We want a battery walking toy for the space range: a six-legged robot character for children of three and up. You flick one switch and it walks forward and backward on a smooth floor, plays a tune and flashes its face and ears, while the upper body twists and both arms swing. There is no remote. Kids should also be able to pose the arms and turn the hands themselves.

It has to fit in a 190 mm cube in any pose, because that is the box, and weigh under 400 g with cells. I want at least 30 mm/s across the floor, or they get bored. It runs at 4.5 V on ordinary AA cells (up to 14.5 mm across and 50.5 mm long) and draws no more than 2.5 W with everything going. Children will hold the legs while it runs and wring its waist, and neither may break the drive. It must pass EN 71 and IEC 62115.

We plan 200,000 a year, and it should leave the factory at 5 dollars or less without cells. We are an ordinary toy maker: our own toolroom, moulding shop, printing, welding and hand assembly. Around us are the usual suppliers of castings, packaging, electronics, small motors, wire goods, pressings, turned parts, textiles and fasteners.

---

**What the brief comes down to**

- At the 400 g limit the toy weighs 3.9 N. In a tripod walk, three legs carry all of it at every step.
- 2.5 W at 4.5 V is 0.56 A for motor, sound and lamps together.
- The hard cases are a child holding the legs, which stalls the drive from outside, and a child wringing the waist.

**Decisions**

1. **One motor for legs, waist and arms.** Separate motors for the three would simplify the mechanism. Three small brushed motors at 0.35 A draw 1.05 A, or 4.7 W, which breaks the limit, and they cost three times as much. One size 130 motor takes 1.6 W. An H-bridge on the board reverses it for walking backward.

2. **Two tripods on two carriers.** Six separate cranks would need six sets of gears and bearings in the cage. Instead, each of two three-armed spiders carries every second leg and goes round a small upright circle without turning, half a turn after the other. Three toes are always down. They stand 66 mm from the toy's axis, so the edges of their triangle lie 33 mm from it at mid-stride.

3. **A small crank with levered legs.**
   - Rigid legs on the spiders would copy the crank's circle. A 17 mm stride would need an 8.5 mm throw, and lifting the toy would take 3.9 N × 8.5 mm = 33 mN m, nearly all the drive has.
   - With a 3 mm throw the lift takes 12 mN m. The legs enlarge only the horizontal travel: each turns on a swivel 16 mm inside its spider pin, with the toe 46 mm out, so at the sides the toe moves 3 × 46/16 = 8.6 mm each way. The front and rear legs reach the same with the tilt of their shells.
   - The lower link carries the leg, on a 10.2 mm upright eye that keeps it level. The upper link, 29 mm long, only guides.

4. **A 100:1 reduction.** A single-start worm on 25 teeth and a 10:40 spur pair bring 7,500 rpm down to 75. Two steps of 17 mm a turn make 42 mm/s before slip. At an estimated 35 % efficiency, 1 mN m at the motor gives 35 mN m at the crank, against 12 for the lift plus friction.

5. **Keeping the carriers upright and in step.**
   - A rod on each side of the gearbox rides on two eccentrics, 16 mm apart, so it cannot turn. Three equal 16-tooth gears couple the two crank shafts.
   - The flats on a shaft let its two eccentrics go on only half a turn apart. Notches in the crank gears face pointers in the gearbox, which sets the timing by eye.
   - A tripod's load acts on the toy's axis, 11.6 mm from its rod's foot, and bends the rod with 3.9 × 11.6 = 45 N mm. The rod is therefore a channel, with a 4 mm web and 7 mm over its ribs.

6. **Legs held fast.** A stalled motor draws 1.2 A and would push some 120 mN m into the crank (35 × 1.2/0.35). The 40-tooth gear therefore runs free on its shaft and drives through a sprung dog with six 45-degree cones. I estimate that it slips at 35 mN m, which puts 35/10 = 3.5 N on the gear's teeth. With the arms' spring it would slip at 68. The clutch has a spring of its own, wound alike but of 0.6 mm wire instead of 0.7, which gives (0.6/0.7)⁴ × (5.5/5.6)³ = 0.51 of the push. A 0.5 A resettable fuse in the motor's branch backs it up.

7. **A waist that a child can wring.** The torso's lip turns on a 54 mm collar of the cage. Each rod works one finger of the torso, 11 mm from the axis, and since the rods move oppositely they twist it by atan(3/11) = 15 degrees each way. A child's twist pushes on the cranks, which the worm holds, until the clutch slips, at about 35/(2 × 3) = 6 N on each finger in mid-swing. Near the ends the fingers bear more. Two keys stop an outward twist at 17 degrees, on the cage; a twist back from the very end cannot turn the cranks, and fingers and rods bear it all.

8. **Arms that swing and can be posed.** A pin at 9.7 mm radius sits in a slot of each rod: asin(3/9.7) = 18 degrees each way. A spring holds the arm on this crank by friction, about 9 mN m, so it slips when pushed. A lug stops the forearm 15 degrees above level and 24 below. An O-ring brakes each claw, which turns all round.

9. **Cells in the back of the head.** Low down would be steadier. But behind the gearbox the torso has 30.4 − 18.7 = 11.7 mm, less than one cell. So three AA cells lie across the helmet, behind a door with two captive screws, as IEC 62115 asks. The toy is top-heavy as a result. At the ends of a stride its axis comes within 33 − 8.6 × sin 60° = 26 mm of the triangle's edge; how far it can lean there before it tips must be worked out from its centre of mass.

10. **Few large shells.** Nothing needs a neck joint, so helmet and torso are one moulding a side, closed by five screws. The cost aim decides this, and also ABS for rods and spiders. Acetal is kept for gears, eccentrics, swivels and links, which rub.

**How the pieces are made**

At 200,000 a year, moulds pay for every plastic piece but the rod guards. They ask for draft on deep faces and for fairly even walls, mostly 1.2 to 1.9 mm.

- White and black ABS: body, door, tray, arms, legs, cage, gearbox, rods, spiders and trim. The rod guards are cut from 0.3 mm ABS sheet. Solvent bonds arms, ears, legs and guards.
- Acetal: worm, gears, dog, eccentrics, arm cranks, swivels and links.
- Clear pieces: visor in polycarbonate, eye lenses in polystyrene, ear domes in clear ABS, since ears take the knock of a fall.
- Crank shafts: 3 mm free-cutting steel bar, turned, with milled flats, zinc plated.
- Clutch and arm springs: stainless, of 0.6 mm wire for the clutch and 0.7 mm for the arms. They look alike, so each kind is kept at its own bench.
- Cell contacts: stamped and nickel plated, with tangs folded under the tray. Three carry a soldered coil spring.
- Bought: motor, 29 mm speaker, slide switch, lamps, pins, E-clips, O-rings and 2.3 mm thread-forming screws. The circuit board is made to our layout.

**Leads**

- Cells, switch, motor, speaker and ears each plug into the board. Only the two ear plugs are alike.
- Only the motor's leads cross the waist. They are gripped on the gearbox roof and have a slack loop for the twist.
- A fork keeps the switch's leads off the left rod. No lead enters a limb.

**Order of assembly**

1. Lay idler and both cranks in the left gearbox half, and hang the left rod on its eccentrics, which proves the timing while the box is open.
2. Add worm wheel, motor with worm, spring, dog and clutch gear; close the box, hang the right rod and bond a guard on each rod.
3. Fit ears and arms to the body halves. Build up face, tray and crown.
4. Lay switch, face, gearbox with waist retainer, tray, crown and chest insert in the left half; plug in the leads and screw on the right half.
5. Screw the six swivels, with their upper links, into the top ring, and the ring to the body from below.
6. Fit both spiders with their lower links, then the lower plate.
7. Close each leg round its insert and links.
8. Fit cells and door.

For service, the door gives the cells. The lower plate comes off by three screws from below. The body screw behind the right arm is reached through a hole in that arm.

**Check against the brief**

- 190 mm cube: met, at about 155 wide, 160 deep and 172 high, over swinging legs and claws.
- Under 400 g with cells: not shown yet; I estimate 350 g without the foot, and the pieces' masses must be added up.
- 30 mm/s: to be tested; 42 mm/s before slip and play.
- 4.5 V from AA cells: met, with three in series. The thickest cells fit too: the 14.85 mm between the tray's floor and the door's ribs leaves them 14.85 − 14.5 = 0.35 mm. Ribs 0.3 mm longer would leave only 0.05 mm, and mouldings vary by more. The longest cells leave 54.5 − 50.5 = 4 mm between the contacts for the spring, drawn at 4.2. 2.5 W: to be tested; motor 1.6, speaker up to 0.5 and lamps about 0.2 make 2.3 W. The supply is laid out for 0.6 A, or 2.7 W, so the sound must be turned down if the toy draws too much.
- Walking both ways, tune, lights, waist and arms from one switch: provided for; the walk is to be tested.
- Arms posed and hands turned by hand: both turn, the arms within their stops; how well friction holds them is to be tested.
- Legs held: to be tested. The slip torque depends on grease and may lie between 32 and 46 mN m, and 46/3 = 15 N on one held leg in mid-stroke is less than the 23 N it bears. With the arms' spring it could be 90/3 = 30 N, more than the leg bears, so each gearbox's slip torque must be checked before it goes into a body. Near the ends of the stroke the crank's lever falls under 46/23 = 2 mm and the force passes 23 N, over the last 3 − √(3² − 2²) = 0.8 mm. Whether the leg can give that much must be worked out from its stiffness, then tested. Whether the walk ever trips the clutch is to be tested.
- Waist wrung: to be tested, also from the ends of its swing. The clutch can't limit the force there, so the strength of fingers and rods is to be calculated first.
- EN 71 and IEC 62115: missed, as long as a leg can snap under a leaning child and leave sharp edges; the height of the foot that is to prevent it must be worked out, as said below. All else is to be tested.
- 200,000 a year: served by moulding; cavities are not yet planned.
- 5 dollars: not costed; mouldings, bought parts and hand assembly must be priced before release. One motor, large shells and ABS structure serve it.

Weak spots:

- The tripods differ by 6 mm in height, but play and sag leave the swinging toes only about 3 mm, so this is a toy for smooth floors.
- I estimate that the first piece yields at about 23 N on a single leg; a child leaning on it can exceed that. The lower plate must get a foot that meets the floor before a leg can snap and leave sharp edges, yet clears it when the tripods change over and the toy rides 3 mm lower. Whether one height does both, also with the load over one leg, is to be worked out from the legs' sag.
- The cage is open to dust and hair. A child's hair could wind round the ends of the lower crank, so each rod carries a 0.3 mm sheet guard over its end. A fixed guard has no room, since the rods reach 15.1 mm from the toy's axis and the swivels' bosses begin at 16.2. The sheet goes round with the rod, 0.3 mm clear of the shaft, 0.6 mm of the deck and 0.4 mm of the upper spider's fork. How well it keeps hair out is to be tested.
- Bonded legs cannot be opened for repair, and the bonded guards cover the lower crank's clips.

The model below still lacks the foot. I won't release it for moulds until it is in.

design.py (build123d, millimetres) builds the pieces and their assembly, and ends with product, the parts list, where each made piece names the folder of its shop programs. Part 1 of 3:

FILE: design.py
"""Six-legged walking toy robot: one motor works two tripods of legs, the waist and both arms."""

import functools
import math

from build123d import *


# ---- Mouldings and screws
WALL, THIN, RIB = 1.6, 1.4, 1.2
DRAFT, LEAD_IN = 0.7, 0.3
PLAY, CLOSE_PLAY, END_PLAY = 0.2, 0.15, 0.1  # running fits on the diameter, the closer one in the drive; and along an axis
TIGHT = 0.06  # on the diameter, where a knurl or a flat carries the torque
SOCKET_D, PEG_D = 2.1, 2  # pegs that are bonded with solvent
SCREW_D, SCREW_HEAD_D, WASHER_HEAD_D = 2.3, 4.4, 6.5  # thread-forming screws for plastics
PILOT_D, CLEAR_D, RECESS_D, BOSS_D, SPIGOT = 1.8, 2.5, 4.8, 4.6, 1.1
PIN_D, PIN_SWELL_D = 2, 2.15  # ISO 2338, and ISO 8742, whose grooved middle grips in a hole of the pin's nominal size

# ---- Helmet and torso, one moulding a side
HEAD_ROWS = [  # y, lowest z, highest z, half width, its flat part, fullness above and below (2 is an ellipse)
    (-55, 98, 152.4, 42, 14.5, 2.05, 2), (-47, 98, 153, 42.2, 14.5, 2.05, 2), (-39, 98, 154.3, 42.4, 14, 2, 2), (-31, 97.8, 157.7, 42.6, 9, 2, 2),
    (-22, 96.4, 162.7, 42.7, 3, 2, 2), (-12, 94, 167.2, 42.8, 0, 2.05, 2), (-2, 93, 169.3, 42.8, 0, 2.1, 2), (9, 93.5, 168.9, 42.3, 0, 2.3, 2.1),
    (19, 96, 166.3, 40.2, 0, 2.5, 2.35), (28, 100.5, 161.4, 35.2, 0, 2.4, 2.3), (36, 108, 153.4, 27, 0, 2.2, 2.2), (41.5, 117, 144, 16, 0, 2.1, 2.1),
    (44, 127, 134, 4, 0, 2, 2)]
TORSO_R, TORSO_BEND_Z, TORSO_BEND_R, TORSO_TOP_Z, LIP_T, LIP_CONE = 32, 76, 60, 104, 2, 3
FACE_AT, FACE_TILT, FACE_LIP, FACE_ROUND = (0, -45.3, 124.7), 13.5, 2.2, 1.8
VISOR_R, VISOR_FLAT, VISOR_KEY_X, VISOR_KEY_W = 24.1, 14.5, 11.8, 5.4
VISOR_FRONT, FACE_FRONT = -1, -5.6  # depths behind the rim
FACE_BACK = FACE_FRONT - THIN
FACE_RIB_Y = 10
EYE_W, EYE_H, EYE_R, EYE_RIB_PITCH = 15.8, 22.8, 7.2, 1.7
EYES = [(-17.6, 1.2), (17.6, 1.2)]
STUD_D, STUD_Y = 5.2, -17.2
STUDS = [(x, STUD_Y) for x in (-21, -10.7, 10.7, 21)]
FACE_SCREW = (0, 18.4)
HOLDER_FRONT = FACE_BACK - RIB
HOLDER_BACK = HOLDER_FRONT - THIN
CAP_AT, CAP_TILT, CAP_R, CAP_RISE, CAP_DEPTH = (0, -5.5, 165.7), 8.5, 16.4, 3.9, 5.5
CAP_SLOT_W, CAP_SLOT_PITCH, CAP_SLOT_ANGLE = 3.6, 8, 125
EAR_AT, EAR_R, EAR_H = (36.5, -9, 128.2), 18, 9.2
EAR_PEG_R, DOME_R, DOME_RISE, PIMPLE_PITCH = 16.3, 13.7, 5.5, 2.9
FIN, FIN_Z, FIN_T = [(-1, 16), (11, 12.5), (13.4, 23.8), (7.6, 23.8)], 4.8, 3.4
FIN_WINDOW = [(5, 19), (10.8, 17.4), (11.8, 22.4), (8.4, 22.4)]
CHEST_Z, CHEST_TOP_Z, CHEST_W, CHEST_TOP_W, CHEST_RIB_Z, CHEST_BACK_Y = 88, 97.2, 16.6, 21, 92.4, -23.9
BODY_SCREWS = [(-24.5, 70.5), (-16, 97.3), (24.5, 70.5), (19, 97.3), (14.7, 159.6)]  # y, z
SHELL_SEAT = 2.6  # from the seam to the screws' heads
BROW_PEG, LAP_SPAN, LAP_L = (-31, 150.2), (-48.5, -24.5), 1  # a peg and a half-lap keep the brow's seam flush

CELL_D, CELL_L, CELL_PITCH = 14.3, 50.3, 14.9  # IEC LR6 (AA)
CONTACT_T, CONTACT_W, CONTACT_H, TAG_W, TAG_L = 0.4, 10, 9, 3, 6
CONTACT_ROUND, TAG_HOLE_D, TAG_HOLE_Y = 0.6, 1.2, 1.5 - CONTACT_H / 2 - TAG_L
TAB_L, FOLD_Y, FOLD_R = 3.6, -CONTACT_H / 2 - THIN, 0.2  # tangs are folded under the tray's floor
FOLD_L = math.pi / 2 * (FOLD_R + CONTACT_T / 2)
CELL_SPRING_D, CELL_SPRING_WIRE, CELL_SPRING_L = 4.8, 0.45, 4.2
BAY_L, BAY_W, BAY_FLOOR = CELL_L + CELL_SPRING_L + 2 * CONTACT_T, 3 * CELL_PITCH, -7.2
TRAY_AT, DOOR_Y, DOOR_Z, DOOR_SCREW_X, TRAY_BOSS_Y = (0, 13.6, 131.8), 19, 105.5, 33, 19.9
NECK_D, NECK_L, NECK_HOLE_D, CAPTIVE_THREAD_L = 1.7, 7, 1.95, 5  # the door's screws are captive, as IEC 62115 asks
DOOR_SEAT_Y = TRAY_BOSS_Y + CAPTIVE_THREAD_L + THIN
TRAY_MOUTH, TRAY_EAR_Z, TRAY_EAR_W = DOOR_Y - TRAY_AT[1] + 0.1 + RIB, DOOR_Y - TRAY_AT[1] - WALL - 0.5, 9
BOARD_L, BOARD_W, BOARD_T, BOARD_DEPTH, BOARD_HOLE_D = 42, 28, 1.2, -13.6, 2.7
BOARD_HOLES = [(-17.5, -10.5), (17.5, -10.5)]
SOCKETS = {  # x, y and the span of the outer poles; only the two ear plugs are alike
    "cells": (8.8, -9.6, 2.5), "switch": (-9, -9.6, 4), "motor": (0, -9.6, 2),  # JST XH-2, PH-3 and PH-2
    "speaker": (0, 10.5, 1.25), "ear left": (-9, 10.5, 1.5), "ear right": (9, 10.5, 1.5)}  # Molex PicoBlade and JST ZH-2
LED_PITCH, LED_HOLE_D = 2.54, 0.9
LED_D, SPEAKER_D, SPEAKER_RIM = 3, 29, 2
SWITCH_AT, SWITCH_L, SWITCH_W, SWITCH_H, SWITCH_KNOB, SWITCH_TRAVEL, SWITCH_PITCH = (0, 29, 84), 11, 5.6, 5.4, 3, 3, 2.5
LEAD_D, FORK_X, FORK_Y, FORK_Z = 0.9, 15.6, 3, 104.2  # a fork keeps the switch's leads off the left rod

# ---- Arms
SHOULDER_Y, SHOULDER_Z, SHOULDER_X = -8, 93.6, 34
STUB_D, JOURNAL_D, JOURNAL_X = 10.4, 7, 23
BLOCK = [(-11.5, 7), (-11.5, -6.5), (-6, -12.6), (4, -13), (10, -7.5), (10, 5), (5, 11.6), (-7.5, 11.6)]
BLOCK_T = 10.6
ACCESS_AT, ACCESS_D = (-8.1, 3.3), 5  # through the right arm, held level, to the body's screw behind it
FOREARM = [(-6, 4.6), (-22, 4.6), (-35, 6.4), (-40, 4.4)]  # along it, half height
FOREARM_L, FOREARM_IN, FOREARM_SPLAY = -FOREARM[-1][0], 3, 7
ELBOW_X, ELBOW_D, ELBOW_T = -20, 11.4, 13.6
WRIST_Z, WRIST_D, WRIST_WALL, WRIST_HEAD_D = 8.4, 4.1, 2, 6
KEEPER_L, KEEPER_Z, BOND = 6, 5, 0.05  # the keeper that shuts the wrist's seat, and the gap that solvent fills
RING_BORE, RING_CORD, RING_SQUEEZE = 4, 1, 0.2  # the O-ring that brakes the wrist
CLAW_R, CLAW_BORE_R, CLAW_W, CLAW_GAP, CLAW_COLLAR, CLAW_RIB_R = 10.4, 5.8, 10.6, 3.8, 11, 1
CLAW_NOSE = [(-10.4, -3.6), (-5.5, -10.8), (12, -11.4)]
ARM_DROOP = 5  # forearm below level at mid-swing
ARM_CRANK, ARM_LEVER_T, ARM_HUB, ARM_PIN_D, ARM_PIN_X = 9.7, 1.8, 2.5, 2.5, 9.1
ARM_STOPS, LUG_R, LUG_ANGLE = (-15, 24), (5.8, 8.2), 30  # a lug behind the shoulder keeps the arm off helmet and legs

# ---- Cage
RIM_R, RIM_Z, BAND_R, BAND_Z, DECK_UNDER_Z = 37.3, 67, 35.5, 62, 57.6
DECK_Z = DECK_UNDER_Z + WALL
COLLAR_R, COLLAR_Z, COLLAR_GAP = 27, 61.6, 0.4  # the waist's bearing, loose enough for both fingers to bear
WAIST_STOP, KEY_R, LIP_NOTCH_Y = 17, 29.7, 10.8  # two keys of the deck end the twist in notches of the torso's lip
TAB_Z, TAB_R, TAB_TOP_W, TAB_W = 40.7, 29.2, 14.6, 11
POST_R, POST_D, POST_Z, POST_ANGLE = 27.5, 4.7, 27.2, 30
PLATE_R, PLATE_Z, PLATE_RIM_Z, PLATE_BOSS_Z, PLATE_PEG_Z, PLATE_SOCKET_D, PLATE_BLEND_R = 25, 15.8, 23.3, 28.7, 8, 7.5, 6
PLATE_NOTCHES = [(0, 17), (127, 10), (-127, 10)]  # angle and width, for the lower spider's arms
RETAINER_T, MOUNT_Y = 2.2, 21.4  # screws go up through deck and gearbox feet into the retainer

# ---- Legs; a shell's outline is given outward and upward from its toe
LEGS = 6
LEG_SEAM = [(-0.9, 40), (-0.9, 28), (-0.8, 17), (-0.4, 8), (1.5, 2.4), (5, 0), (9.4, 1.1), (13.3, 4.6), (16.8, 10.8), (19.2, 17.5),
            (21, 26), (21.8, 35), (21.5, 42), (20.3, 48.6), (17.7, 53.2), (13.2, 56.2), (8, 57.2), (2.8, 56), (-0.4, 50)]
LEG_SIDE = [(0.7, 40), (0.8, 28), (1.2, 19), (2, 12.5), (3.6, 9.2), (6, 8), (8.6, 8.5), (11.2, 10.4), (13.6, 14.2), (15.8, 19.5),
            (18.2, 27), (19.5, 35), (19.5, 41.5), (18.5, 47), (16.2, 50.6), (12.5, 52.5), (8, 53.2), (3.6, 53), (0.9, 49.5)]
LEG_FLANK, LEG_FLANK_SAG = [(-2, 5), (19, 8.9), (59, 10.9)], 0.8  # height, half width
LEG_HALF_W, LEG_WALL = 11.5, 1.9
GROOVE_Y, GROOVE_W, GROOVE_DEPTH = 18.8, 2.1, 0.85
LEG_WINDOWS = [(15, 45, 4.8, 3.8), (15, 38.4, 4.8, 3.8), (4.9, 13.2, 3.8, 4.5), (11.4, 13.2, 3.8, 4.5)]
HOOD_X, HOOD_Y, LEG_BACK_Y = 8.2, 53.6, 27
INSERT_Y, INSERT_TOP_Y, INSERT_W, INSERT_ROUND, TONGUE_T = 31.2, 50, 7.6, 0.9, 2
KNEE, ANKLE, LEG_PEGS = (8, 49.4), (12, 30.4), [(8, 41.5), (7, 7)]
LINK_W, LINK_H, LINK_PEG_D, LINK_PEG_L, FORK_GAP = 7, 6, 2.9, 3.4, 3.4
SWIVEL_R, SWIVEL_D, SWIVEL_Z, SWIVEL_PILOT_L, HIP_OUT, HIP_Z = 20, 4.6, 53, 6.6, 6.5, 49.3
UPPER_L, LOWER_L, LOWER_Z = 29, 28.5, 32.3
UPPER_SLOTS = [(5.6, 9.5), (11.5, 17), (19, 27.2)]
EYE_Z, LINK_EYE_D, LINK_EYE_L, LINK_BORE_D = 31, 8.2, 10.2, 5.6  # the lower links' upright eyes
SPIDER_PIN_L = LINK_EYE_L + 1.5 * PLAY  # a link's screw seats on the pin and leaves the eye free
SPIDER_R, SPIDER_H, SPIDER_BEAM, SPIDER_GAP, SPIDER_BOSS_D, SPIDER_PIN_D = 36, 6.4, 4.4, 6.6, 10, 5.3
SPIDER_ROOT_Y, SOCKET_DEPTH, SOCKET_FLOOR = 6.1, 3.1, 1.4
SPIDER_FRAMES = {  # from the socket to the far arm
    1: [(4, 15.6), (16.3, 15.6), (18, 13.5), (18, 8.3), (28.8, 0)], -1: [(14, SPIDER_ROOT_Y), (24, 0)]}

# ---- Drive, all: worm 1:25, spur pair 10:40, and three equal gears that keep the cranks in step
MODULE, WHEEL_TEETH, PINION_TEETH, CLUTCH_TEETH, CRANK_TEETH, PINION_SHIFT = 0.5, 25, 10, 40, 16, 0.3
GEAR_W, CRANK_GEAR_W, BACKLASH, WORM_R, WORM_L, WORM_FLOOR = 2.6, 3.6, 0.06, 2.5, 8.4, 0.8
BOX_X, GEAR_X, THRUST_T, FLANGE_R, FLANGE_T = 8, 6.5, 0.5, 4.6, 0.9
THROW, ECCENTRIC_D, ECCENTRIC_RIM_D, HUB_D = 3, 11.5, 13.8, 5.2
SHAFT_D, SHAFT_L, SHAFT_FLAT, GEAR_SEAT = 3, 29.6, 0.9, GEAR_X - CRANK_GEAR_W - FLANGE_T  # the flats end in shoulders
ROD_X, ROD_T, ROD_DEPTH, ROD_RIB_W = BOX_X + END_PLAY, 4, 7, 4.2  # its inner face, its web, and its depth over the ribs
FOOT_X, FOOT_W, FOOT_SCREW_Y, FOOT_PILOT_L = ROD_X + ROD_DEPTH / 2, 13, 4.4, 5.2
ROD_FLANK = [(FOOT_W / 2, 41), (8.9, 47.5), (8.9, 69.5), (7.5, 76), (7.5, 86.5)]  # half width, height
ROD_HEAD_W, ROD_HEAD_H, SLOT_Y, SLOT_L, FUNNEL = 9.6, 7.2, 1.5, 6.6, 0.8
ROD_GUARD, ROD_GUARD_T = [(6.6, 42), (8.7, 47.7), (8.7, 61)], 0.3  # half width, height
CLIP_D, CLIP_T, CLIP_GROOVE_D, CLIP_GROOVE_W = 4.5, 0.5, 1.9, 0.6  # DIN 6799
RIM_X = ROD_X + ROD_T + END_PLAY
CLIP_SEAT = RIM_X + RIB + END_PLAY
LOWER_CRANK_Z = 50.5
IDLER_Z = LOWER_CRANK_Z + MODULE * CRANK_TEETH
CRANK_Z = IDLER_Z + MODULE * CRANK_TEETH
WHEEL_Y, WHEEL_Z, WHEEL_PIN_L = 10, CRANK_Z + 7.4, 14  # 0.06 closer than the pitch circles, for the bearings' play
MOTOR_Y, MOTOR_Z = WHEEL_Y - MODULE * WHEEL_TEETH / 2 - WORM_R, 81.8
MOTOR_D, MOTOR_FLATS, MOTOR_L, MOTOR_NOSE_D, MOTOR_NOSE_L, MOTOR_SHAFT_L, MOTOR_TAG_X = 20.1, 15.1, 25, 6.15, 1.6, 9.5, 6.2  # FA-130
BOX_FRONT_Y, BOX_TOP_Z = -10.4, MOTOR_Z + MOTOR_L + PLAY + THIN
BOX = [(-12.4, 44.2), (6.5, 44.2), (12.4, 56), (12.4, 64), (18.7, 68), (18.7, 88.5), (12.9, 90), (12.9, BOX_TOP_Z), (BOX_FRONT_Y, BOX_TOP_Z),
       (BOX_FRONT_Y, 83), (-16.2, 81.5), (-16.2, 75), (-12.4, 72)]
BOX_SCREWS, BOX_SEAT, IDLER_STUB_D, MOTOR_WINDOW = [(-8.6, 48), (-12.4, 78), (15.1, 85)], 2.5, 4, 14.6
STRAP_X, GRIP_Y, GRIP_Z, GRIP_PITCH = (MOTOR_FLATS + PLAY) / 2, BOX_FRONT_Y + 2.8, BOX_TOP_Z + 2.8, 2.2
DOG_R, DOG_T, DOG_TEETH, DOG_TOOTH_R, DOG_TOOTH_D, DOG_TOOTH_H, DOG_FLANK = 4.7, 1.3, 6, 3.6, 2, 0.7, 45
JAWS, JAW_R, JAW_BORE_R, JAW_ANGLE, JAW_L = 3, 4.5, 3.25, 57, 3.6
CLUTCH_WEB, CLUTCH_HUB_D, CLUTCH_HUB_L = 1.6, 4.6, 4.4
CLUTCH_SPRING_D, CLUTCH_SPRING_WIRE, ARM_SPRING_WIRE = 6.2, 0.6, 0.7  # the thinner wire has half the push
DOG_X = THRUST_T + CLUTCH_WEB - GEAR_X
CLUTCH_SPRING_L = GEAR_SEAT - DOG_X - DOG_T
FINGER_Z, FINGER_W, FINGER_T, FINGER_X, RIDGE_X = 81.5, 5, 2.2, 9.4, 11
STEM_END_X = JOURNAL_X - ARM_LEVER_T - CLUTCH_SPRING_L

# ---- Pose
CRANK_ANGLE = 158
WRIST_ANGLES = {1: 12, -1: 25}

X, Y, Z = Vector(1, 0, 0), Vector(0, 1, 0), Vector(0, 0, 1)
FACE = Pos(FACE_AT) * Rot(90 + FACE_TILT, 0, 0)
CAP = Pos(CAP_AT) * Rot(CAP_TILT, 0, 0)
TRAY = Plane(TRAY_AT, x_dir=-X, z_dir=Y).location


def tan(degrees):
    return math.tan(math.radians(degrees))


def polar(r, degrees):
    return r * math.cos(math.radians(degrees)), r * math.sin(math.radians(degrees))


def oblong(x0, x1, y0, y1):
    (x0, x1), (y0, y1) = sorted((x0, x1)), sorted((y0, y1))
    return [(x0, y0), (x1, y0), (x1, y1), (x0, y1)]


def sector(inner, outer, start, end):
    """A part of a ring, between two angles."""
    with BuildSketch() as part:
        Circle(outer)
        Polygon((0, 0), polar(2 * outer, start), polar(2 * outer, end), mode=Mode.INTERSECT)
        Circle(inner, mode=Mode.SUBTRACT)
    return part.sketch


def cut(*shapes):
    add(list(shapes), mode=Mode.SUBTRACT)


def peg(root, way, d, length, draft=DRAFT):
    """A boss, peg or core pin: d across at its tip, and wider by the draft toward its root."""
    if not draft:
        return Solid.make_cylinder(d / 2, length, Plane(root, z_dir=way))
    return Solid.make_cone(d / 2 + length * tan(draft), d / 2, length, Plane(root, z_dir=way))


def pilot(mouth, way, depth):
    """The cored hole of a thread-forming screw."""
    return peg(mouth, way, PILOT_D - depth * tan(0.7), depth, 0.7)


def drawn(outline, z0, z1, draft=DRAFT):
    """A sketch or a list of corners drawn from z0 up or down to z1, narrowing by the draft."""
    with BuildPart() as block:
        for face in [Face(Wire.make_polygon(outline))] if isinstance(outline, list) else outline.faces():
            extrude(face, amount=abs(z1 - z0), taper=draft)
        if (block.part.center().Z > 0) != (z1 > z0):
            mirror(about=Plane.XY, mode=Mode.REPLACE)
    return Pos(0, 0, z0) * block.part


def side_block(y0, y1, z0, z1, tip, root):
    """A rib or window of a body half, along x: these sizes at its tip, and wider by the draft toward its root."""
    grow = abs(root - tip) * tan(DRAFT)
    return Plane.YZ.location * drawn(oblong(y0 - grow, y1 + grow, z0 - grow, z1 + grow), root, tip)


def turned(*outline):
    """A round body about z from the corners of its half section."""
    with BuildPart() as body:
        with BuildSketch(Plane.XZ):
            Polygon(*outline)
        revolve(axis=Axis.Z)
    return body.part


def spigot(root, way, d, length, draft=0.0):
    """A peg, pin or journal with a lead-in at its tip."""
    r = d / 2
    return Plane(root, z_dir=way).location * turned((0, 0), (r + length * tan(draft), 0), (r, length - LEAD_IN), (r - LEAD_IN, length), (0, length))


def other_hand(part, about=Plane.XY):
    with BuildPart() as twin:
        add(part)
        mirror(about=about, mode=Mode.REPLACE)
    return twin.part


# ---------------------------------------------------------------- Helmet and torso

def head_edge(y, z0, z1, half, flat, above, below, x0, side):
    """One side of the helmet's section, from seam to seam, leaning in from the seam by the draft."""
    mid, high, lean, points = (z0 + z1) / 2, (z1 - z0) / 2, tan(2 * DRAFT), []
    for k in range(17):
        c, s = polar(1, 180 * k / 16)
        fullness, r = above if c > 0 else below, 1
        for _ in range(12):  # out along the ray, until it meets the section
            r *= (abs(r * c) ** fullness + (max(r * s * half - flat, 0) / (half - flat)) ** fullness) ** (-0.7 / fullness)
        out = (half - x0) * r * s
        points.append(Vector(side * (x0 + out), y, mid + (high - lean * out) * r * c))
    return Edge.make_spline(points, [Vector(side, 0, -lean), Vector(-side, 0, -lean)], parameters=list(range(17)))


@functools.cache
def helmet(inset=0.0, whole=False):
    """The helmet's left half, or all of it, so far under its skin. A room reaches past the seam."""
    wires, x0 = [], 0 if whole else -inset / 2
    for k, (y, z0, z1, half, *form) in enumerate(HEAD_ROWS):
        before, after = HEAD_ROWS[max(k - 1, 0)], HEAD_ROWS[min(k + 1, len(HEAD_ROWS) - 1)]
        slope = math.atan2(before[3] - after[3], after[0] - before[0])
        shrink = inset * math.cos(slope)
        row = (y - inset * math.sin(slope), z0 + shrink, z1 - shrink, half - shrink, *form, x0)
        edge = head_edge(*row, 1)
        wires.append(Wire([edge, head_edge(*row, -1) if whole else Edge.make_line(edge @ 1, edge @ 0)]))
    return Solid.make_loft(wires)


@functools.cache
def torso(inset=0.0):
    """The torso, so far under its skin. Its floor is a flat cone, for draft."""
    r, bend, top = TORSO_R - inset, TORSO_BEND_R - inset, TORSO_TOP_Z + 2 * inset
    foot = DECK_Z + PLAY / 2 - COLLAR_R * tan(LIP_CONE) + inset * LIP_T / WALL
    neck = (r - bend + math.sqrt(bend**2 - (top - TORSO_BEND_Z) ** 2), top)
    with BuildPart() as body:
        with BuildSketch(Plane.YZ):
            with BuildLine():
                Polyline(neck, (0, top), (0, foot), (r, foot + r * tan(LIP_CONE)), (r, TORSO_BEND_Z))
                TangentArc((r, TORSO_BEND_Z), neck, tangent=(0, 1))
            make_face()
        revolve(axis=Axis.Z)
    return body.part


@functools.cache
def body_skin(inset=0.0):
    """The left half of helmet and torso as one solid, so far under the skin, less the places of door and ear."""
    rim = Plane(FACE * Pos(0, 0, -inset * FACE_LIP / WALL) * Rot(0, DRAFT, 0))
    sink = 50 * tan(DRAFT) + inset
    with BuildPart() as skin:
        add(helmet(inset))
        split(bisect_by=rim, keep=Keep.BOTTOM)
        if not inset:
            fillet(skin.faces().filter_by(rim).edges().sort_by(SortBy.LENGTH)[-1], FACE_ROUND)
        with BuildPart():
            add(torso(inset))
            split(bisect_by=Plane.YZ.offset(-inset / 2))
        cut(Plane.YZ.location * drawn(oblong(DOOR_Y - sink, 60, DOOR_Z - sink, 190), 50, -3))
        cut(peg((50, *EAR_AT[1:]), -X, 2 * (EAR_R + inset) + PLAY, 50 - EAR_AT[0] + inset))
    return skin.part


def visor_outline(grow=0.0):
    """A stadium whose flats rise to the seam, for draft."""
    r = VISOR_R + grow
    crown = r + VISOR_FLAT * tan(2 * DRAFT)
    with BuildSketch() as outline:
        with BuildLine():
            for s in (1, -1):
                Line((0, crown), (s * VISOR_FLAT, r))
                ThreePointArc((s * VISOR_FLAT, r), (s * (VISOR_FLAT + r), 0), (s * VISOR_FLAT, -r))
                Line((s * VISOR_FLAT, -r), (0, -crown))
        make_face()
    return outline.sketch


def chest_outline(grow=0.0):
    lift = CHEST_W / 2 * tan(2 * DRAFT)
    left = [(CHEST_W / 2 + grow, CHEST_Z + lift - grow), (CHEST_TOP_W / 2 + grow, CHEST_TOP_Z - lift + grow)]
    with BuildSketch() as outline:
        Polygon((0, CHEST_Z - grow), *left, (0, CHEST_TOP_Z + grow), *[(-x, z) for x, z in left[::-1]])
        fillet([v for v in outline.vertices() if abs(v.X) > 1 and v.Y < CHEST_RIB_Z], 2.4 + grow)
    return outline.sketch


def lip_notch():
    with BuildPart() as notch:
        add(side_block(-LIP_NOTCH_Y, LIP_NOTCH_Y, DECK_Z - 3, DECK_Z + 4, KEY_R + 1, 20))
        add(peg((0, 0, DECK_Z - 3), Z, 2 * (KEY_R + COLLAR_GAP + PLAY), 7, 0), mode=Mode.INTERSECT)
    return notch.part


def brow_lap(outer, inner, x0, x1, beyond=0.0):
    """A band of the seam between brow and crown, from one depth under the skin to another."""
    seams = [Plane.YZ.to_local_coords(section(helmet(depth), Plane.YZ, mode=Mode.PRIVATE).face()) for depth in (outer, inner)]
    with BuildSketch(Plane.YZ.offset(x0)) as band:
        add(seams[0])
        add(seams[1], mode=Mode.SUBTRACT)
        Polygon(*oblong(LAP_SPAN[0] - beyond, LAP_SPAN[1] + beyond, 140, 170), mode=Mode.INTERSECT)
    return Solid.extrude(band.sketch.face(), X * (x1 - x0))


@functools.cache
def brow_rebate():
    return brow_lap(WALL / 2, WALL + 0.5, -1, LAP_L + 0.1, 0.15)


@functools.cache
def seam_windows():
    """The openings that the two halves share: visor, crown, chest, waist with its notch, tray, door screws and switch."""
    _, switch_y, switch_z = SWITCH_AT
    tray_z, tray_half, knob = TRAY_AT[2], BAY_W / 2 + THIN + PLAY / 2, SWITCH_KNOB / 2 + PLAY
    bulkhead = (DOOR_Y - 3, DOOR_Y + 2)
    return [FACE * drawn(visor_outline(), -FACE_LIP - 1.2, 3, 0),
            CAP * peg((0, 0, -4), Z, 2 * CAP_R + PLAY, 10, 0),
            Plane.XZ.location * drawn(chest_outline(), 22, 36, 0),
            peg((0, 0, DECK_Z - 3), Z, 2 * (COLLAR_R + COLLAR_GAP), 7, 0), lip_notch(),
            side_block(*bulkhead, tray_z - tray_half, tray_z + tray_half, BAY_L / 2 + THIN + PLAY / 2, -3),
            side_block(DOOR_Y - 2.6, DOOR_Y + 1, tray_z - 2.5, tray_z + 2.5, DOOR_SCREW_X + 2.5, 20),
            side_block(switch_y - 1, switch_y + 5, switch_z - knob, switch_z + knob, knob + SWITCH_TRAVEL / 2 + PLAY, -3)]


def inner_ribs():
    """What stands inside either half: seats for face, cap, speaker, chest insert and switch."""
    _, switch_y, switch_z = SWITCH_AT
    with BuildPart() as crown:
        add(side_block(-THIN / 2, THIN / 2, -CAP_DEPTH - 2.4, 3, SPEAKER_D / 2 - 2.5, 32))
        cut(side_block(-3, 3, -CAP_DEPTH - 0.03, -CAP_DEPTH + RIB + 0.1, CAP_R + 1.9, 10), side_block(-4, 4, -CAP_DEPTH + 0.5, 6, CAP_R + 0.3, 9))
    with BuildPart() as cradle:
        half = SWITCH_W / 2 + PLAY / 2
        add(side_block(switch_y - SWITCH_H - 1.6, 35, switch_z - half - 1.5, switch_z + half + 1.5, 3.4, 25))
        cut(side_block(switch_y - SWITCH_H + 0.15, 40, switch_z - half + 0.2, switch_z + half - 0.2, 27, 0))
        add(side_block(switch_y - SWITCH_H - 0.5, 34, switch_z - THIN / 2, switch_z + THIN / 2, SWITCH_L / 2 + PLAY / 2, 23))
    stops = [FACE * side_block(s * FACE_RIB_Y - THIN / 2, s * FACE_RIB_Y + THIN / 2, FACE_BACK - 4.5, FACE_BACK - 0.1, 33.9, 44) for s in (1, -1)]
    return [CAP * crown.part, cradle.part, *stops, side_block(CHEST_BACK_Y + 0.1, CHEST_BACK_Y + 2.4, CHEST_RIB_Z - THIN / 2, CHEST_RIB_Z + THIN / 2,
                                                              9.9, 22)]


def ear_pegs():
    return [polar(EAR_PEG_R, a) for a in (60, 180, 300)]


def body_bores(screwed):
    """The holes that enter a half from outside: ear lamp and pegs, shoulder, and screw recesses."""
    seat, y, z = EAR_AT
    return [peg((seat + 3, y, z), -X, LED_D + PLAY / 2, 6, 0), *(peg((seat + 1, y + a, z + b), -X, SOCKET_D, 4, 0) for a, b in ear_pegs()),
            peg((SHOULDER_X + 1, SHOULDER_Y, SHOULDER_Z), -X, JOURNAL_D + PLAY, SHOULDER_X + 2 - JOURNAL_X),
            *(peg((40, *place), -X, RECESS_D, 40 - SHELL_SEAT, 0.6) for place in BODY_SCREWS if screwed)]


def shoulder_lug():
    """Stands behind the stub, and reaches into the notch of the arm's cover."""
    (inner, outer), foot = LUG_R, SHOULDER_X - PLAY
    web = drawn(sector(STUB_D / 2 - 0.8, outer + 0.2, -LUG_ANGLE / 2 - 1.5, LUG_ANGLE / 2 + 1.5), 24, foot)
    tip = drawn(sector(inner, outer, -LUG_ANGLE / 2, LUG_ANGLE / 2), foot, SHOULDER_X + WALL, 0)
    return [Plane.YZ.location * Pos(SHOULDER_Y, SHOULDER_Z) * body for body in (web, tip)]


def body_half(screwed):
    """A half as it lies on the left side. The one that is screwed has the recesses and the rebate, the other the bosses and the fork."""
    seat, ear_y, ear_z = EAR_AT
    with BuildPart() as room:
        add(body_skin(WALL))
        cut(*inner_ribs(), peg((32, SHOULDER_Y, SHOULDER_Z), -X, STUB_D - 0.6, 32 - JOURNAL_X - PLAY))
        for y, z in BODY_SCREWS:
            cut(peg((42, y, z), -X, RECESS_D + 2 * RIB, 42) if screwed else peg((42, y, z), -X, BOSS_D, 42, 0.5))
        y, z = BROW_PEG
        cut(peg((36, y, z), -X, PEG_D + 2, 36), side_block(y - 0.5, y + 0.5, z, z + 9, 0, 36))
        if not screwed:  # a web joins the top boss to the back wall
            y, z = BODY_SCREWS[-1]
            cut(side_block(y, DOOR_Y - 1, z - 1.7, z + 1.7, 0, 36))
            with BuildPart(mode=Mode.SUBTRACT):  # the fork for the switch's leads, with a flared mouth
                add(side_block(FORK_Y - THIN / 2, FORK_Y + THIN / 2, FORK_Z - 2.2, FORK_Z + 2.2, FORK_X - 2.4, 34))
                jaw = [(FORK_X - 2.5, 1.3), (FORK_X - 1.2, LEAD_D / 2 + 0.03), (FORK_X + 1.1, LEAD_D / 2)]
                cut(Plane.XZ.location * drawn([*((x, FORK_Z + z) for x, z in jaw), *((x, FORK_Z - z) for x, z in jaw[::-1])], 2 - FORK_Y, -2 - FORK_Y, 0))
        with BuildPart(mode=Mode.SUBTRACT):  # the rods push the two fingers opposite ways, which leaves the collar unloaded
            for x, wide, thick in ((33, 20, FINGER_T + 0.45), (RIDGE_X + 2.6, FINGER_W + 0.07, FINGER_T + 0.07), (FINGER_X + 0.4, FINGER_W, FINGER_T),
                                   (FINGER_X, FINGER_W - 1.2, FINGER_T - 0.6)):
                with BuildSketch(Plane.YZ.offset(x)), Locations((0, FINGER_Z)):
                    Rectangle(wide, thick)
            loft(ruled=True)
    with BuildPart() as half:
        add(body_skin())
        add([peg((24, SHOULDER_Y, SHOULDER_Z), X, STUB_D - 0.2, SHOULDER_X - PLAY - 24), *shoulder_lug()])
        cut(room.part)
        add(peg((seat - 0.5, ear_y, ear_z), X, LED_D + 2 * THIN, 2))
        cut(*seam_windows())
        cut(*body_bores(screwed))
        if screwed:
            cut(brow_rebate(), peg((0, *BROW_PEG), X, SOCKET_D - 0.04, 3.4))
        else:
            add([brow_lap(WALL / 2 + BOND, WALL - BOND, -LAP_L, 0.2), spigot((0, *BROW_PEG), -X, PEG_D, 2.8, DRAFT)])
        for y, z in BODY_SCREWS:
            if screwed:
                cut(peg((-1, y, z), X, BOSS_D + PLAY, 1 + SPIGOT, 0), peg((0, y, z), X, CLEAR_D, SHELL_SEAT + 1, 0))
            else:
                add(spigot((0, y, z), -X, BOSS_D, SPIGOT))
                cut(pilot((-SPIGOT, y, z), X, 12))
    return half.part


@functools.cache
def make_body_left():
    return body_half(screwed=False)


@functools.cache
def make_body_right():
    return other_hand(body_half(screwed=True), Plane.YZ)


def door_side():
    """All that lies behind the door's seam, which falls away from the middle by the draft."""
    front = DOOR_Y + PLAY / 2
    return drawn([(-60, front - 60 * tan(DRAFT)), (0, front), (60, front - 60 * tan(DRAFT)), (60, 70), (-60, 70)], 80, 190, 0)


def door_recesses():
    return [peg((s * DOOR_SCREW_X, 40, TRAY_AT[2]), -Y, RECESS_D, 40 - DOOR_SEAT_Y) for s in (1, -1)]


@functools.cache
def make_door():
    """The back of the helmet, over the cells. It sits on the tray's bosses. Each screw is first driven through
    a hole smaller than its thread, in which its neck then turns; undone, its thread lies in the bore behind."""
    front, z = DOOR_Y + PLAY / 2, TRAY_AT[2]
    edge = front - DOOR_SCREW_X * tan(DRAFT) + 0.1
    with BuildPart() as room:
        add(helmet(WALL, whole=True))
        cut(*(peg((s * DOOR_SCREW_X, 40, z), -Y, RECESS_D + 2 * RIB, 40 - edge) for s in (1, -1)))
        for s in (1, -1):  # two ribs keep the cells down
            cut(Plane.XZ.location * drawn(oblong(s * 10.3, s * 11.8, z - 18.5, z + 18.5), -46, -TRAY_AT[1] - CELL_D / 2 - 0.5, 0.5))
    with BuildPart() as door:
        add(helmet(whole=True))
        add(door_side(), mode=Mode.INTERSECT)
        split(bisect_by=Plane((0, DOOR_Y, DOOR_Z + PLAY / 2), z_dir=(0, -tan(1), 1)))
        cut(room.part)
        cut(*door_recesses())
        for x in (DOOR_SCREW_X, -DOOR_SCREW_X):
            cut(peg((x, TRAY_BOSS_Y, z), -Y, BOSS_D + PLAY, 3, 0), peg((x, TRAY_BOSS_Y, z), Y, CLEAR_D + 0.1, CAPTIVE_THREAD_L),
                peg((x, DOOR_SEAT_Y, z), -Y, NECK_HOLE_D, THIN, 0))
    return door.part


def contact_places():
    """End of the bay, middle and width of each contact plate: two bridges, then the plus and the minus end."""
    return [(1, -CELL_PITCH / 2, CELL_PITCH + CONTACT_W), (-1, CELL_PITCH / 2, CELL_PITCH + CONTACT_W), (1, CELL_PITCH, CONTACT_W),
            (-1, -CELL_PITCH, CONTACT_W)]


def tray_trough(inset=0.0):
    """The tray's floor and sides, which follow the outer cells."""
    half = BAY_W / 2 + THIN + 0.3 - inset
    with BuildPart() as trough:
        add(drawn(oblong(-40, 40, -half, half), TRAY_MOUTH + 1, BAY_FLOOR - THIN + inset, 0.5))
        fillet(trough.edges().filter_by(Axis.X).group_by(Axis.Z)[0], CELL_D / 2 + THIN - inset)
    return trough.part


@functools.cache
def make_tray():
    """Three AA cells side by side. Lips lie outside the helmet's back wall, and ears inside it."""
    mouth, ear_z, top, pocket = TRAY_MOUTH, TRAY_EAR_Z, TRAY_BOSS_Y - TRAY_AT[1], 1.1
    with BuildSketch() as outline:
        RectangleRounded(BAY_L + 2 * THIN, BAY_W + 2 * THIN, 3.2)
    with BuildPart() as bay:
        add(drawn(oblong(pocket - BAY_L / 2, BAY_L / 2 - pocket, -BAY_W / 2 - 0.1, BAY_W / 2 + 0.1), mouth + 1, BAY_FLOOR, 0.5))
        fillet(bay.edges().filter_by(Axis.X).group_by(Axis.Z)[0], CELL_D / 2 - 0.2)
        for s in (1, -1):
            cut(drawn(oblong(-BAY_L / 2, BAY_L / 2, s * CELL_PITCH / 2 - 0.6, s * CELL_PITCH / 2 + 0.6), BAY_FLOOR - 1, -3.2))
    with BuildPart() as tray:
        add(drawn(outline.sketch, mouth, BAY_FLOOR - THIN - 1, 0.5))
        add(tray_trough(), mode=Mode.INTERSECT)
        add(drawn(oblong(-12, 12, -BAY_W / 2 - 2.9, BAY_W / 2 + 2.9), mouth - RIB, mouth, 0))
        for s in (1, -1):
            add(drawn(oblong(s * BAY_L / 2, s * (DOOR_SCREW_X + 2.6), -TRAY_EAR_W / 2, TRAY_EAR_W / 2), ear_z, ear_z - THIN, 0))
            add([spigot((s * DOOR_SCREW_X, 0, ear_z), Z, BOSS_D, top - ear_z), peg((s * DOOR_SCREW_X, 0, ear_z - 0.5), -Z, BOSS_D, 3.8)])
            cut(pilot((s * DOOR_SCREW_X, 0, top), -Z, 8))
        cut(bay.part)
        for s, y, wide in contact_places():
            sink = (CONTACT_H / 2 + mouth + 1)
            grow = sink * tan(0.5)
            cut(drawn(oblong(s * (BAY_L / 2 - 3), s * (BAY_L / 2 + grow), y - wide / 2 - grow, y + wide / 2 + grow), mouth + 1, -CONTACT_H / 2, 0.5))
            cut(drawn(oblong(s * (BAY_L / 2 - CONTACT_T - PLAY), s * BAY_L / 2, y - (TAG_W + PLAY) / 2, y + (TAG_W + PLAY) / 2), 0.1 - CONTACT_H / 2,
                      BAY_FLOOR, 0))
            cut(drawn(oblong(s * (BAY_L / 2 - CONTACT_T - 2 * PLAY), s * 40, y - TAG_W / 2 - 0.5, y + TAG_W / 2 + 0.5), BAY_FLOOR - 3, FOLD_Y))
    return tray.part


def contact_blank(wide, tang):
    """A plate whose tang goes through the tray's floor; a lead is soldered in the hole of a long tang."""
    with BuildPart() as plate:
        with BuildSketch() as blank:
            Rectangle(wide - PLAY, CONTACT_H)
            with Locations((0, -CONTACT_H / 2)):
                Rectangle(TAG_W, 2 * tang)
            fillet([v for v in blank.vertices() if abs(v.X) > TAG_W or v.Y < -CONTACT_H / 2 - 1], CONTACT_ROUND)
            if tang == TAG_L:
                with Locations((0, TAG_HOLE_Y)):
                    Circle(TAG_HOLE_D / 2, mode=Mode.SUBTRACT)
        extrude(amount=CONTACT_T)
    return plate.part


def contact(wide, tang):
    """The plate with its tang folded outward, under the end wall."""
    with BuildPart() as tab:
        add(contact_blank(wide, tang))
        split(bisect_by=Plane((0, FOLD_Y - FOLD_L, 0), z_dir=-Y))
    with BuildPart() as plate:
        add(contact_blank(wide, tang))
        split(bisect_by=Plane((0, FOLD_Y, 0), z_dir=Y))
        revolve(plate.faces().sort_by(Axis.Y)[0], Axis((0, FOLD_Y, -FOLD_R), X), 90)
        add(Pos(0, FOLD_Y, -FOLD_R) * Rot(90, 0, 0) * Pos(0, FOLD_L - FOLD_Y, FOLD_R) * tab.part)
    return plate.part


@functools.cache
def make_bridge_contact():
    return contact(CELL_PITCH + CONTACT_W, TAB_L)


@functools.cache
def make_end_contact():
    return contact(CONTACT_W, TAG_L)


def coil(outer, wire, length):
    with BuildPart() as spring:
        with BuildSketch():
            Circle(outer / 2)
            Circle(outer / 2 - wire, mode=Mode.SUBTRACT)
        extrude(amount=length)
    return spring.part


def make_cell_spring():
    return coil(CELL_SPRING_D, CELL_SPRING_WIRE, CELL_SPRING_L)


def dome(r, rise, foot, inset=0.0):
    """A ball's cap of that base radius and rise, on a cylinder that goes down to the foot."""
    ball = (r * r + rise * rise) / (2 * rise)
    edge = (r - inset, rise - ball + math.sqrt((ball - inset) ** 2 - (r - inset) ** 2))
    with BuildPart() as body:
        with BuildSketch(Plane.XZ):
            with BuildLine():
                Polyline((0, rise - inset), (0, foot), (edge[0] + (edge[1] - foot) * tan(1), foot), edge)
                TangentArc((0, rise - inset), edge, tangent=(1, 0))
            make_face()
        revolve(axis=Axis.Z)
    return body.part


def cap_slots():
    with BuildSketch() as slots:
        for k, length in ((-1, 17), (0, 25), (1, 17)):
            with Locations(polar(k * CAP_SLOT_PITCH, CAP_SLOT_ANGLE + 90)):
                SlotOverall(length, CAP_SLOT_W, rotation=CAP_SLOT_ANGLE)
    return drawn(slots.sketch, -1.5, CAP_RISE + 1.6, 1)


@functools.cache
def make_crown_cap():
    """The speaker's grille."""
    with BuildPart() as cap:
        add(dome(CAP_R - 0.07, CAP_RISE, -CAP_DEPTH))
        add(peg((0, 0, -CAP_DEPTH), Z, 2 * CAP_R + 3.2, RIB, 0))
        with BuildSketch(Plane.XY.offset(-CAP_DEPTH)), GridLocations(2 * CAP_R + 0.6, 3, 2, 2):  # lugs astride the helmet's ribs
            Rectangle(2, RIB)
        extrude(amount=RIB + 1.2, taper=1)
        with BuildPart(mode=Mode.SUBTRACT):
            add(dome(CAP_R - 0.07, CAP_RISE, -CAP_DEPTH - 1, THIN))
            add(peg((0, 0, -CAP_DEPTH - 1), Z, SPEAKER_D - 1.8, 12, 1.5), mode=Mode.INTERSECT)
        cut(peg((0, 0, -CAP_DEPTH - 1), Z, SPEAKER_D + PLAY / 2, SPEAKER_RIM + 1, 1.5))
        cut(cap_slots())
    return cap.part


def visor_keys(grow=0.0):
    """Two lugs inside the visor's lower wall, which lie in notches of the face plate's rim."""
    half, wall = VISOR_KEY_W / 2 + grow, THIN - VISOR_R
    return [drawn(oblong(x - half, x + half, wall - 0.6, wall + RIB + grow), VISOR_FRONT - THIN, VISOR_FRONT - THIN - RIB - grow, 0)
            for x in (VISOR_KEY_X, -VISOR_KEY_X)]


@functools.cache
def make_visor():
    flange = -FACE_LIP - (VISOR_FLAT + VISOR_R + 1) * tan(DRAFT) - 0.02
    with BuildPart() as visor:
        add(drawn(visor_outline(-PLAY / 2), flange, VISOR_FRONT, 0))
        add(drawn(visor_outline(0.7), flange, flange - RIB, 0))
        cut(drawn(visor_outline(-THIN), flange - 2, VISOR_FRONT - THIN, 0))
        add(visor_keys())
    return visor.part


def eye_outline(grow=0.0):
    with BuildSketch() as outline:
        RectangleRounded(EYE_W + 2 * grow, EYE_H + 2 * grow, EYE_R + grow)
    return outline.sketch


@functools.cache
def make_face_plate():
    """Its rim enters the visor; beads frame the eyes, the row of studs and a smile."""
    bead, line_y = 0.4, STUD_Y + 3.8
    with BuildPart() as plate:
        add(drawn(visor_outline(-0.2), FACE_BACK, FACE_FRONT, 0))
        add(drawn(visor_outline(-THIN - 0.05), FACE_FRONT, VISOR_FRONT - THIN, 1.5))
        cut(drawn(visor_outline(-THIN - 1.1), VISOR_FRONT, FACE_FRONT, 1.5), *visor_keys(PLAY))
        with BuildSketch(Plane.XY.offset(FACE_FRONT)):
            with Locations(*EYES):
                RectangleRounded(EYE_W + 2.6, EYE_H + 2.6, EYE_R + 1.3)
            with Locations((0, line_y)):
                Rectangle(64, 0.9)
            with Locations(*[(x, line_y - 4.4) for x in (-15.8, -6.6, 6.6, 15.8)]):
                Rectangle(0.9, 8.8)
            SlotArc(Edge.make_three_point_arc((-4.4, line_y - 1.9), (0, line_y - 3.3), (4.4, line_y - 1.9)), 0.9)
        extrude(amount=bead)
        with BuildSketch(Plane.XY.offset(FACE_BACK)):
            with Locations(*EYES):
                RectangleRounded(EYE_W + PLAY, EYE_H + PLAY, EYE_R + PLAY / 2)
            with Locations(*STUDS):
                Circle(STUD_D / 2)
            with Locations(FACE_SCREW):
                Circle(CLEAR_D / 2)
        extrude(amount=THIN + bead, mode=Mode.SUBTRACT)
    return plate.part


@functools.cache
def make_eye_lens():
    front = FACE_FRONT + 1.5
    with BuildPart() as lens:
        add(drawn(eye_outline(1.2), HOLDER_FRONT, FACE_BACK, 0))
        loft([Pos(0, 0, FACE_BACK) * eye_outline(), Pos(0, 0, front) * eye_outline(-0.08)])
        with BuildPart():
            with BuildSketch(Plane.YZ), GridLocations(EYE_RIB_PITCH, 0, 13, 1), Locations((0, front - 0.45)):
                Circle(0.85)
            extrude(amount=EYE_W, both=True)
            add(drawn(eye_outline(-0.3), front - 0.2, front + 1, 0), mode=Mode.INTERSECT)
        cut(drawn(eye_outline(-RIB), HOLDER_FRONT - 1, front - 1.1))
    return lens.part

@functools.cache
def make_lamp_holder():
    """Traps the eye lenses and carries their lamps and the board; only its four studs show."""
    with BuildPart() as holder:
        with BuildSketch(Plane.XY.offset(HOLDER_BACK)):
            SlotOverall(2 * VISOR_FLAT + 2 * 21.5, 2 * 21.5)
        extrude(amount=THIN)
        for x, y in STUDS:
            add(spigot((x, y, HOLDER_FRONT), Z, STUD_D - PLAY / 2, FACE_FRONT + LEAD_IN - HOLDER_FRONT))
            cut(peg((x, y, HOLDER_BACK - 1), Z, STUD_D - 2 * RIB, FACE_FRONT + 0.1 - HOLDER_BACK))
        add([peg((*FACE_SCREW, HOLDER_FRONT), Z, BOSS_D, RIB, 0), peg((*FACE_SCREW, HOLDER_BACK), -Z, BOSS_D, 4.8)])
        cut(peg((*FACE_SCREW, FACE_FRONT), -Z, PILOT_D, 10, 0))
        for x, y in EYES:
            add(peg((x, y, HOLDER_BACK), -Z, LED_D + 2 * RIB, 0.6, 0))
            cut(peg((x, y, FACE_FRONT), -Z, LED_D + PLAY, 8, 0))
        for x, y in BOARD_HOLES:  # a screw boss under one edge of the board, a rest under the other
            add([peg((x, y, HOLDER_BACK), -Z, BOSS_D, HOLDER_BACK - BOARD_DEPTH), peg((x, -y, HOLDER_BACK), -Z, 2.4, HOLDER_BACK - BOARD_DEPTH)])
            cut(peg((x, y, BOARD_DEPTH), Z, PILOT_D, 8, 0))
    return holder.part


@functools.cache
def make_board():
    with BuildPart() as board:
        with BuildSketch():
            Rectangle(BOARD_L, BOARD_W)
            with Locations(*BOARD_HOLES):
                Circle(BOARD_HOLE_D / 2, mode=Mode.SUBTRACT)
            with Locations(*EYES), GridLocations(LED_PITCH, 0, 2, 1):
                Circle(LED_HOLE_D / 2, mode=Mode.SUBTRACT)
        extrude(amount=BOARD_T)
    return board.part


@functools.cache
def make_ear_bezel_left():
    with BuildSketch() as fin:
        Polygon(*FIN)
        fillet(fin.vertices().group_by(Axis.Y)[-1], 0.8)
    with BuildPart() as bezel:
        with BuildSketch():
            Circle(EAR_R)
        extrude(amount=EAR_H, taper=2 * DRAFT)
        fillet(bezel.edges().sort_by(Axis.Z)[-1], 1.6)
        add(drawn(fin.sketch, FIN_Z, FIN_Z + FIN_T))
        cut(drawn(FIN_WINDOW, FIN_Z + FIN_T + 0.5, FIN_Z + 1.1))
        cut(peg((0, 0, -1), Z, 2 * (EAR_R - WALL) - 0.4, EAR_H + 1 - THIN, 2 * DRAFT), peg((0, 0, 0), Z, 2 * DOME_R + 0.3, EAR_H + 1, 0))
        for x, y in ear_pegs():
            add([peg((x, y, EAR_H - 1), -Z, PEG_D + 0.3, EAR_H - 1), spigot((x, y, 0), -Z, PEG_D, 2.2)])
    return bezel.part


@functools.cache
def make_ear_bezel_right():
    return other_hand(make_ear_bezel_left())


@functools.cache
def make_ear_dome():
    """A pimpled lens on a skirt, trapped under the bezel and keyed by its pegs."""
    ball, step = (DOME_R**2 + DOME_RISE**2) / (2 * DOME_RISE), EAR_H - THIN - 0.05
    with BuildPart() as lens:
        add(Pos(0, 0, EAR_H) * dome(DOME_R, DOME_RISE, -2))
        add([peg((0, 0, 0), Z, 2 * DOME_R + 2.2, step), peg((0, 0, 0), Z, 2 * (EAR_R - WALL) - 0.6, RIB, 0)])
        cut(*(peg((x, y, -1), Z, PEG_D + 0.7, RIB + 1, 0) for x, y in ear_pegs()))
        cut(Pos(0, 0, EAR_H) * dome(DOME_R, DOME_RISE, -4, RIB), peg((0, 0, -1), Z, 2 * DOME_R - 0.2, step + 1 - RIB))
        pimples = [polar(ring * PIMPLE_PITCH, 60 * k / max(ring, 1)) for ring in range(5) for k in range(max(6 * ring, 1))]
        normals = [Vector(x, y, math.sqrt(ball**2 - x * x - y * y)) / ball for x, y in pimples]
        add([Solid.make_cone(1.25, 0.35, 0.5, Plane(Z * (EAR_H + DOME_RISE - ball) + n * (ball - 0.15), z_dir=n)) for n in normals])
    return lens.part


@functools.cache
def make_chest_insert():
    """Stands a little proud in its window; two tabs lie behind the wall."""
    with BuildPart() as insert:
        add(torso(-0.3))
        add(Plane.XZ.location * drawn(chest_outline(-PLAY / 2), 20, 36, 0), mode=Mode.INTERSECT)
        with BuildPart():
            add(torso(WALL + 0.1))
            add(Plane.XZ.location * drawn(oblong(-11.4, 11.4, CHEST_RIB_Z - 2, CHEST_RIB_Z + 2), 20, 36, 0), mode=Mode.INTERSECT)
        cut(torso(WALL + 0.1 + RIB))
    return insert.part


# ---------------------------------------------------------------- Arms: x points back, y up and z outward

def block_outline(inset=0.0):
    with BuildSketch() as outline:
        Polygon(*BLOCK)
        fillet(outline.vertices(), 4.4)
        if inset:
            offset(amount=-inset)
    return outline.sketch


def forearm_outline(inset=0.0):
    with BuildSketch() as outline:
        Polygon(*FOREARM, *[(x, -y) for x, y in FOREARM[::-1]])
        fillet(outline.vertices().group_by(Axis.X)[1], 6)
        if inset:
            offset(amount=-inset, kind=Kind.INTERSECTION)
            Polygon(*oblong(-50, inset + WRIST_WALL - THIN - FOREARM_L, -9, 9), mode=Mode.SUBTRACT)
    return outline.sketch


def arm_body(inset=0.0):
    """Shoulder block, forearm and elbow boss, so far under the skin. A room is open toward the torso."""
    low = -1 if inset else 0
    with BuildPart() as body:
        add(drawn(block_outline(inset), low, BLOCK_T - inset, 2 * DRAFT))
        chamfer(body.faces().sort_by(Axis.Z)[-1].edges(), 2.2 - inset * 0.6)
        with BuildPart():
            add(drawn(forearm_outline(inset), low if inset else FOREARM_IN, 16))
            split(bisect_by=Plane((BLOCK[0][0], 0, BLOCK_T - 0.4 - inset), z_dir=(tan(FOREARM_SPLAY), 0, 1)), keep=Keep.BOTTOM)
        add(peg((ELBOW_X, 0, low if inset else FOREARM_IN), Z, ELBOW_D - 2 * inset, ELBOW_T - inset - (low if inset else FOREARM_IN)))
        if not inset:
            fillet(body.faces().sort_by(Axis.Z)[-1].edges(), 1)
    return body.part


def wrist_seat():
    """A slot that is open toward the torso, with two shoulders on which the keeper stops."""
    r, wide = (WRIST_D + PLAY) / 2, FOREARM[-1][1] - RIB
    with BuildPart() as seat:
        with BuildSketch(Plane.YZ.offset(-FOREARM_L - 1)):
            with Locations((0, WRIST_Z)):
                Circle(r)
            left = [(r, WRIST_Z), (r + 0.04, KEEPER_Z), (wide, KEEPER_Z), (wide + 0.06, 0)]
            Polygon(*left, *[(-y, z) for y, z in left[::-1]])
        extrude(amount=WRIST_WALL + 1.5)
    return seat.part


@functools.cache
def make_arm_left():
    """Hollow toward the torso, where forearm and elbow stay open; a ring takes the cover's hub."""
    with BuildPart() as arm:
        add(arm_body())
        with BuildPart(mode=Mode.SUBTRACT):
            add(arm_body(THIN))
            cut(peg((0, 0, BLOCK_T), -Z, JOURNAL_D + 2.1, THIN + 2.8))
            cut(drawn(oblong(BLOCK[0][0], BLOCK[0][0] + THIN + 0.25, -6, 6), BLOCK_T, 0, 2 * DRAFT))
        cut(peg((0, 0, BLOCK_T - THIN), -Z, JOURNAL_D + PLAY, 3, 0), wrist_seat())
    return arm.part


def access_hole():
    return peg((*ACCESS_AT, -1), Z, ACCESS_D, BLOCK_T + 2)


def with_access(left_part, hole):
    with BuildPart() as right:
        add(left_part)
        cut(hole)
        mirror(about=Plane.XY, mode=Mode.REPLACE)
    return right.part


@functools.cache
def make_arm_right():
    return with_access(make_arm_left(), access_hole())


@functools.cache
def make_arm_cover_left():
    """Closes the shoulder block and carries the journal, with a stem for crank and spring. Its notch stops on the torso's lug."""
    journal, stem, floor = SHOULDER_X - JOURNAL_X - ARM_HUB, SHOULDER_X - STEM_END_X, BLOCK_T - THIN
    with BuildPart() as cover:
        add(drawn(block_outline(THIN + BOND), 0, THIN, 2 * DRAFT))
        cut(drawn(sector(LUG_R[0] - PLAY, 13, -ARM_STOPS[1] - LUG_ANGLE / 2, LUG_ANGLE / 2 - ARM_STOPS[0]), 0, THIN, 0))
        add(spigot((0, 0, 0), Z, JOURNAL_D, floor, 0.5))
        add([peg((0, 0, 0), -Z, JOURNAL_D, journal, 0.5), peg((0, 0, -journal), -Z, BOSS_D - 0.05, stem - journal, 0.5)])
        cut(peg((0, 0, floor), -Z, 3.6, floor + journal - 2, 0.5), pilot((0, 0, -stem), Z, 8))
    return cover.part


@functools.cache
def make_arm_cover_right():
    return with_access(make_arm_cover_left(), peg((*ACCESS_AT, BLOCK_T), -Z, ACCESS_D, BLOCK_T + 1))


@functools.cache
def make_wrist_keeper():
    """Bonded into the forearm's mouth on three sides; its saddle shuts the seat of the claw's peg."""
    r, wide, front = (WRIST_D + PLAY) / 2, FOREARM[-1][1] - RIB, BOND - FOREARM_L
    with BuildPart() as keeper:
        with BuildSketch(Plane.XY.offset(FOREARM_IN)):
            add(forearm_outline(THIN + BOND + (KEEPER_Z + 1) * tan(DRAFT) / 2))
            Polygon(*oblong(front, front + WRIST_WALL + 1, BOND - wide, wide - BOND))
            Polygon(*oblong(KEEPER_L - FOREARM_L, 0, -9, 9), mode=Mode.SUBTRACT)
        extrude(amount=KEEPER_Z - FOREARM_IN)
        add(drawn(oblong(front, WRIST_WALL - FOREARM_L, -r, r), KEEPER_Z, WRIST_Z - 1.2))
        cut(peg((-FOREARM_L - 1, 0, WRIST_Z), X, 2 * r, WRIST_WALL + 2, 0))
    return keeper.part


@functools.cache
def make_arm_crank():
    """Its pin lies in the slot of a rod. A spring presses its dry hub on the arm's journal, where it slips at 9 mN m."""
    with BuildPart() as crank:
        with BuildSketch(Plane.XY.offset(-ARM_LEVER_T)):
            Circle(JOURNAL_D / 2 + 1)
            SlotCenterPoint((ARM_CRANK / 2, 0), (ARM_CRANK, 0), 5)
        extrude(amount=ARM_LEVER_T)
        add(peg((0, 0, 0), Z, JOURNAL_D, ARM_HUB, 0))
        r, point = ARM_PIN_D / 2, ARM_PIN_X - JOURNAL_X
        add(Pos(ARM_CRANK, 0) * turned((0, -ARM_LEVER_T), (r + 0.1, -ARM_LEVER_T), (r - 0.02, point + 0.7), (r - 0.7, point), (0, point)))
        cut(peg((0, 0, -ARM_LEVER_T), Z, BOSS_D + 1.5 * PLAY, ARM_LEVER_T + ARM_HUB, 0))
    return crank.part


@functools.cache
def make_claw():
    """An open ring with a rib in its palm, cored from both sides, on a headed wrist peg that points along x."""
    tip = 1 - CLAW_R
    with BuildSketch() as jaws:
        Circle(CLAW_R)
        Polygon(*CLAW_NOSE, *[(x, -y) for x, y in CLAW_NOSE[::-1]], mode=Mode.INTERSECT)
    with BuildSketch() as mouth:
        Circle(CLAW_BORE_R)
        Polygon(*oblong(tip - 3, 0, -CLAW_GAP / 2, CLAW_GAP / 2))
    with BuildSketch() as ring:
        add(jaws.sketch)
        add(mouth.sketch, mode=Mode.SUBTRACT)
        fillet(ring.vertices(), 0.6)
    with BuildSketch() as rib, Locations((CLAW_BORE_R + 0.1, 0)):
        Circle(CLAW_RIB_R)
    with BuildSketch() as channel:
        Circle(CLAW_R - RIB)
        Circle(CLAW_BORE_R + 1.1, mode=Mode.SUBTRACT)
        Polygon(*oblong(-CLAW_R, -4.4, -CLAW_R, CLAW_R), mode=Mode.SUBTRACT)
    with BuildSketch() as step:
        Circle(CLAW_R - RIB - 0.3)
        Polygon(*oblong(-CLAW_R, -4.7, -CLAW_R, CLAW_R), mode=Mode.SUBTRACT)
    with BuildPart() as claw:
        add([drawn(ring.sketch, 0, CLAW_W / 2, 2 * DRAFT), drawn(rib.sketch, 0, CLAW_W / 2 - 1.4, 2 * DRAFT)])
        cut(drawn(channel.sketch, CLAW_W / 2 + 0.5, 0.8), drawn(step.sketch, CLAW_W / 2 + 0.5, CLAW_W / 2 - 1.4, 0))
        mirror(about=Plane.XY)
        neck, head = CLAW_COLLAR + WRIST_WALL + 0.1 + RING_CORD - RING_SQUEEZE, WRIST_HEAD_D / 2
        add(Rot(0, 90, 0) * turned((0, CLAW_R - 1), (3.2, CLAW_R - 1), (3.2, CLAW_COLLAR), (WRIST_D / 2, CLAW_COLLAR), (WRIST_D / 2, neck),
                                   (head, neck), (head, neck + 1.2), (head - LEAD_IN, neck + 1.5), (0, neck + 1.55)))
    return claw.part


# ---------------------------------------------------------------- Cage

def leg_angles():
    return [360 / LEGS * k for k in range(LEGS)]


def post_places():
    return [polar(POST_R, POST_ANGLE + 120 * k) for k in range(3)]
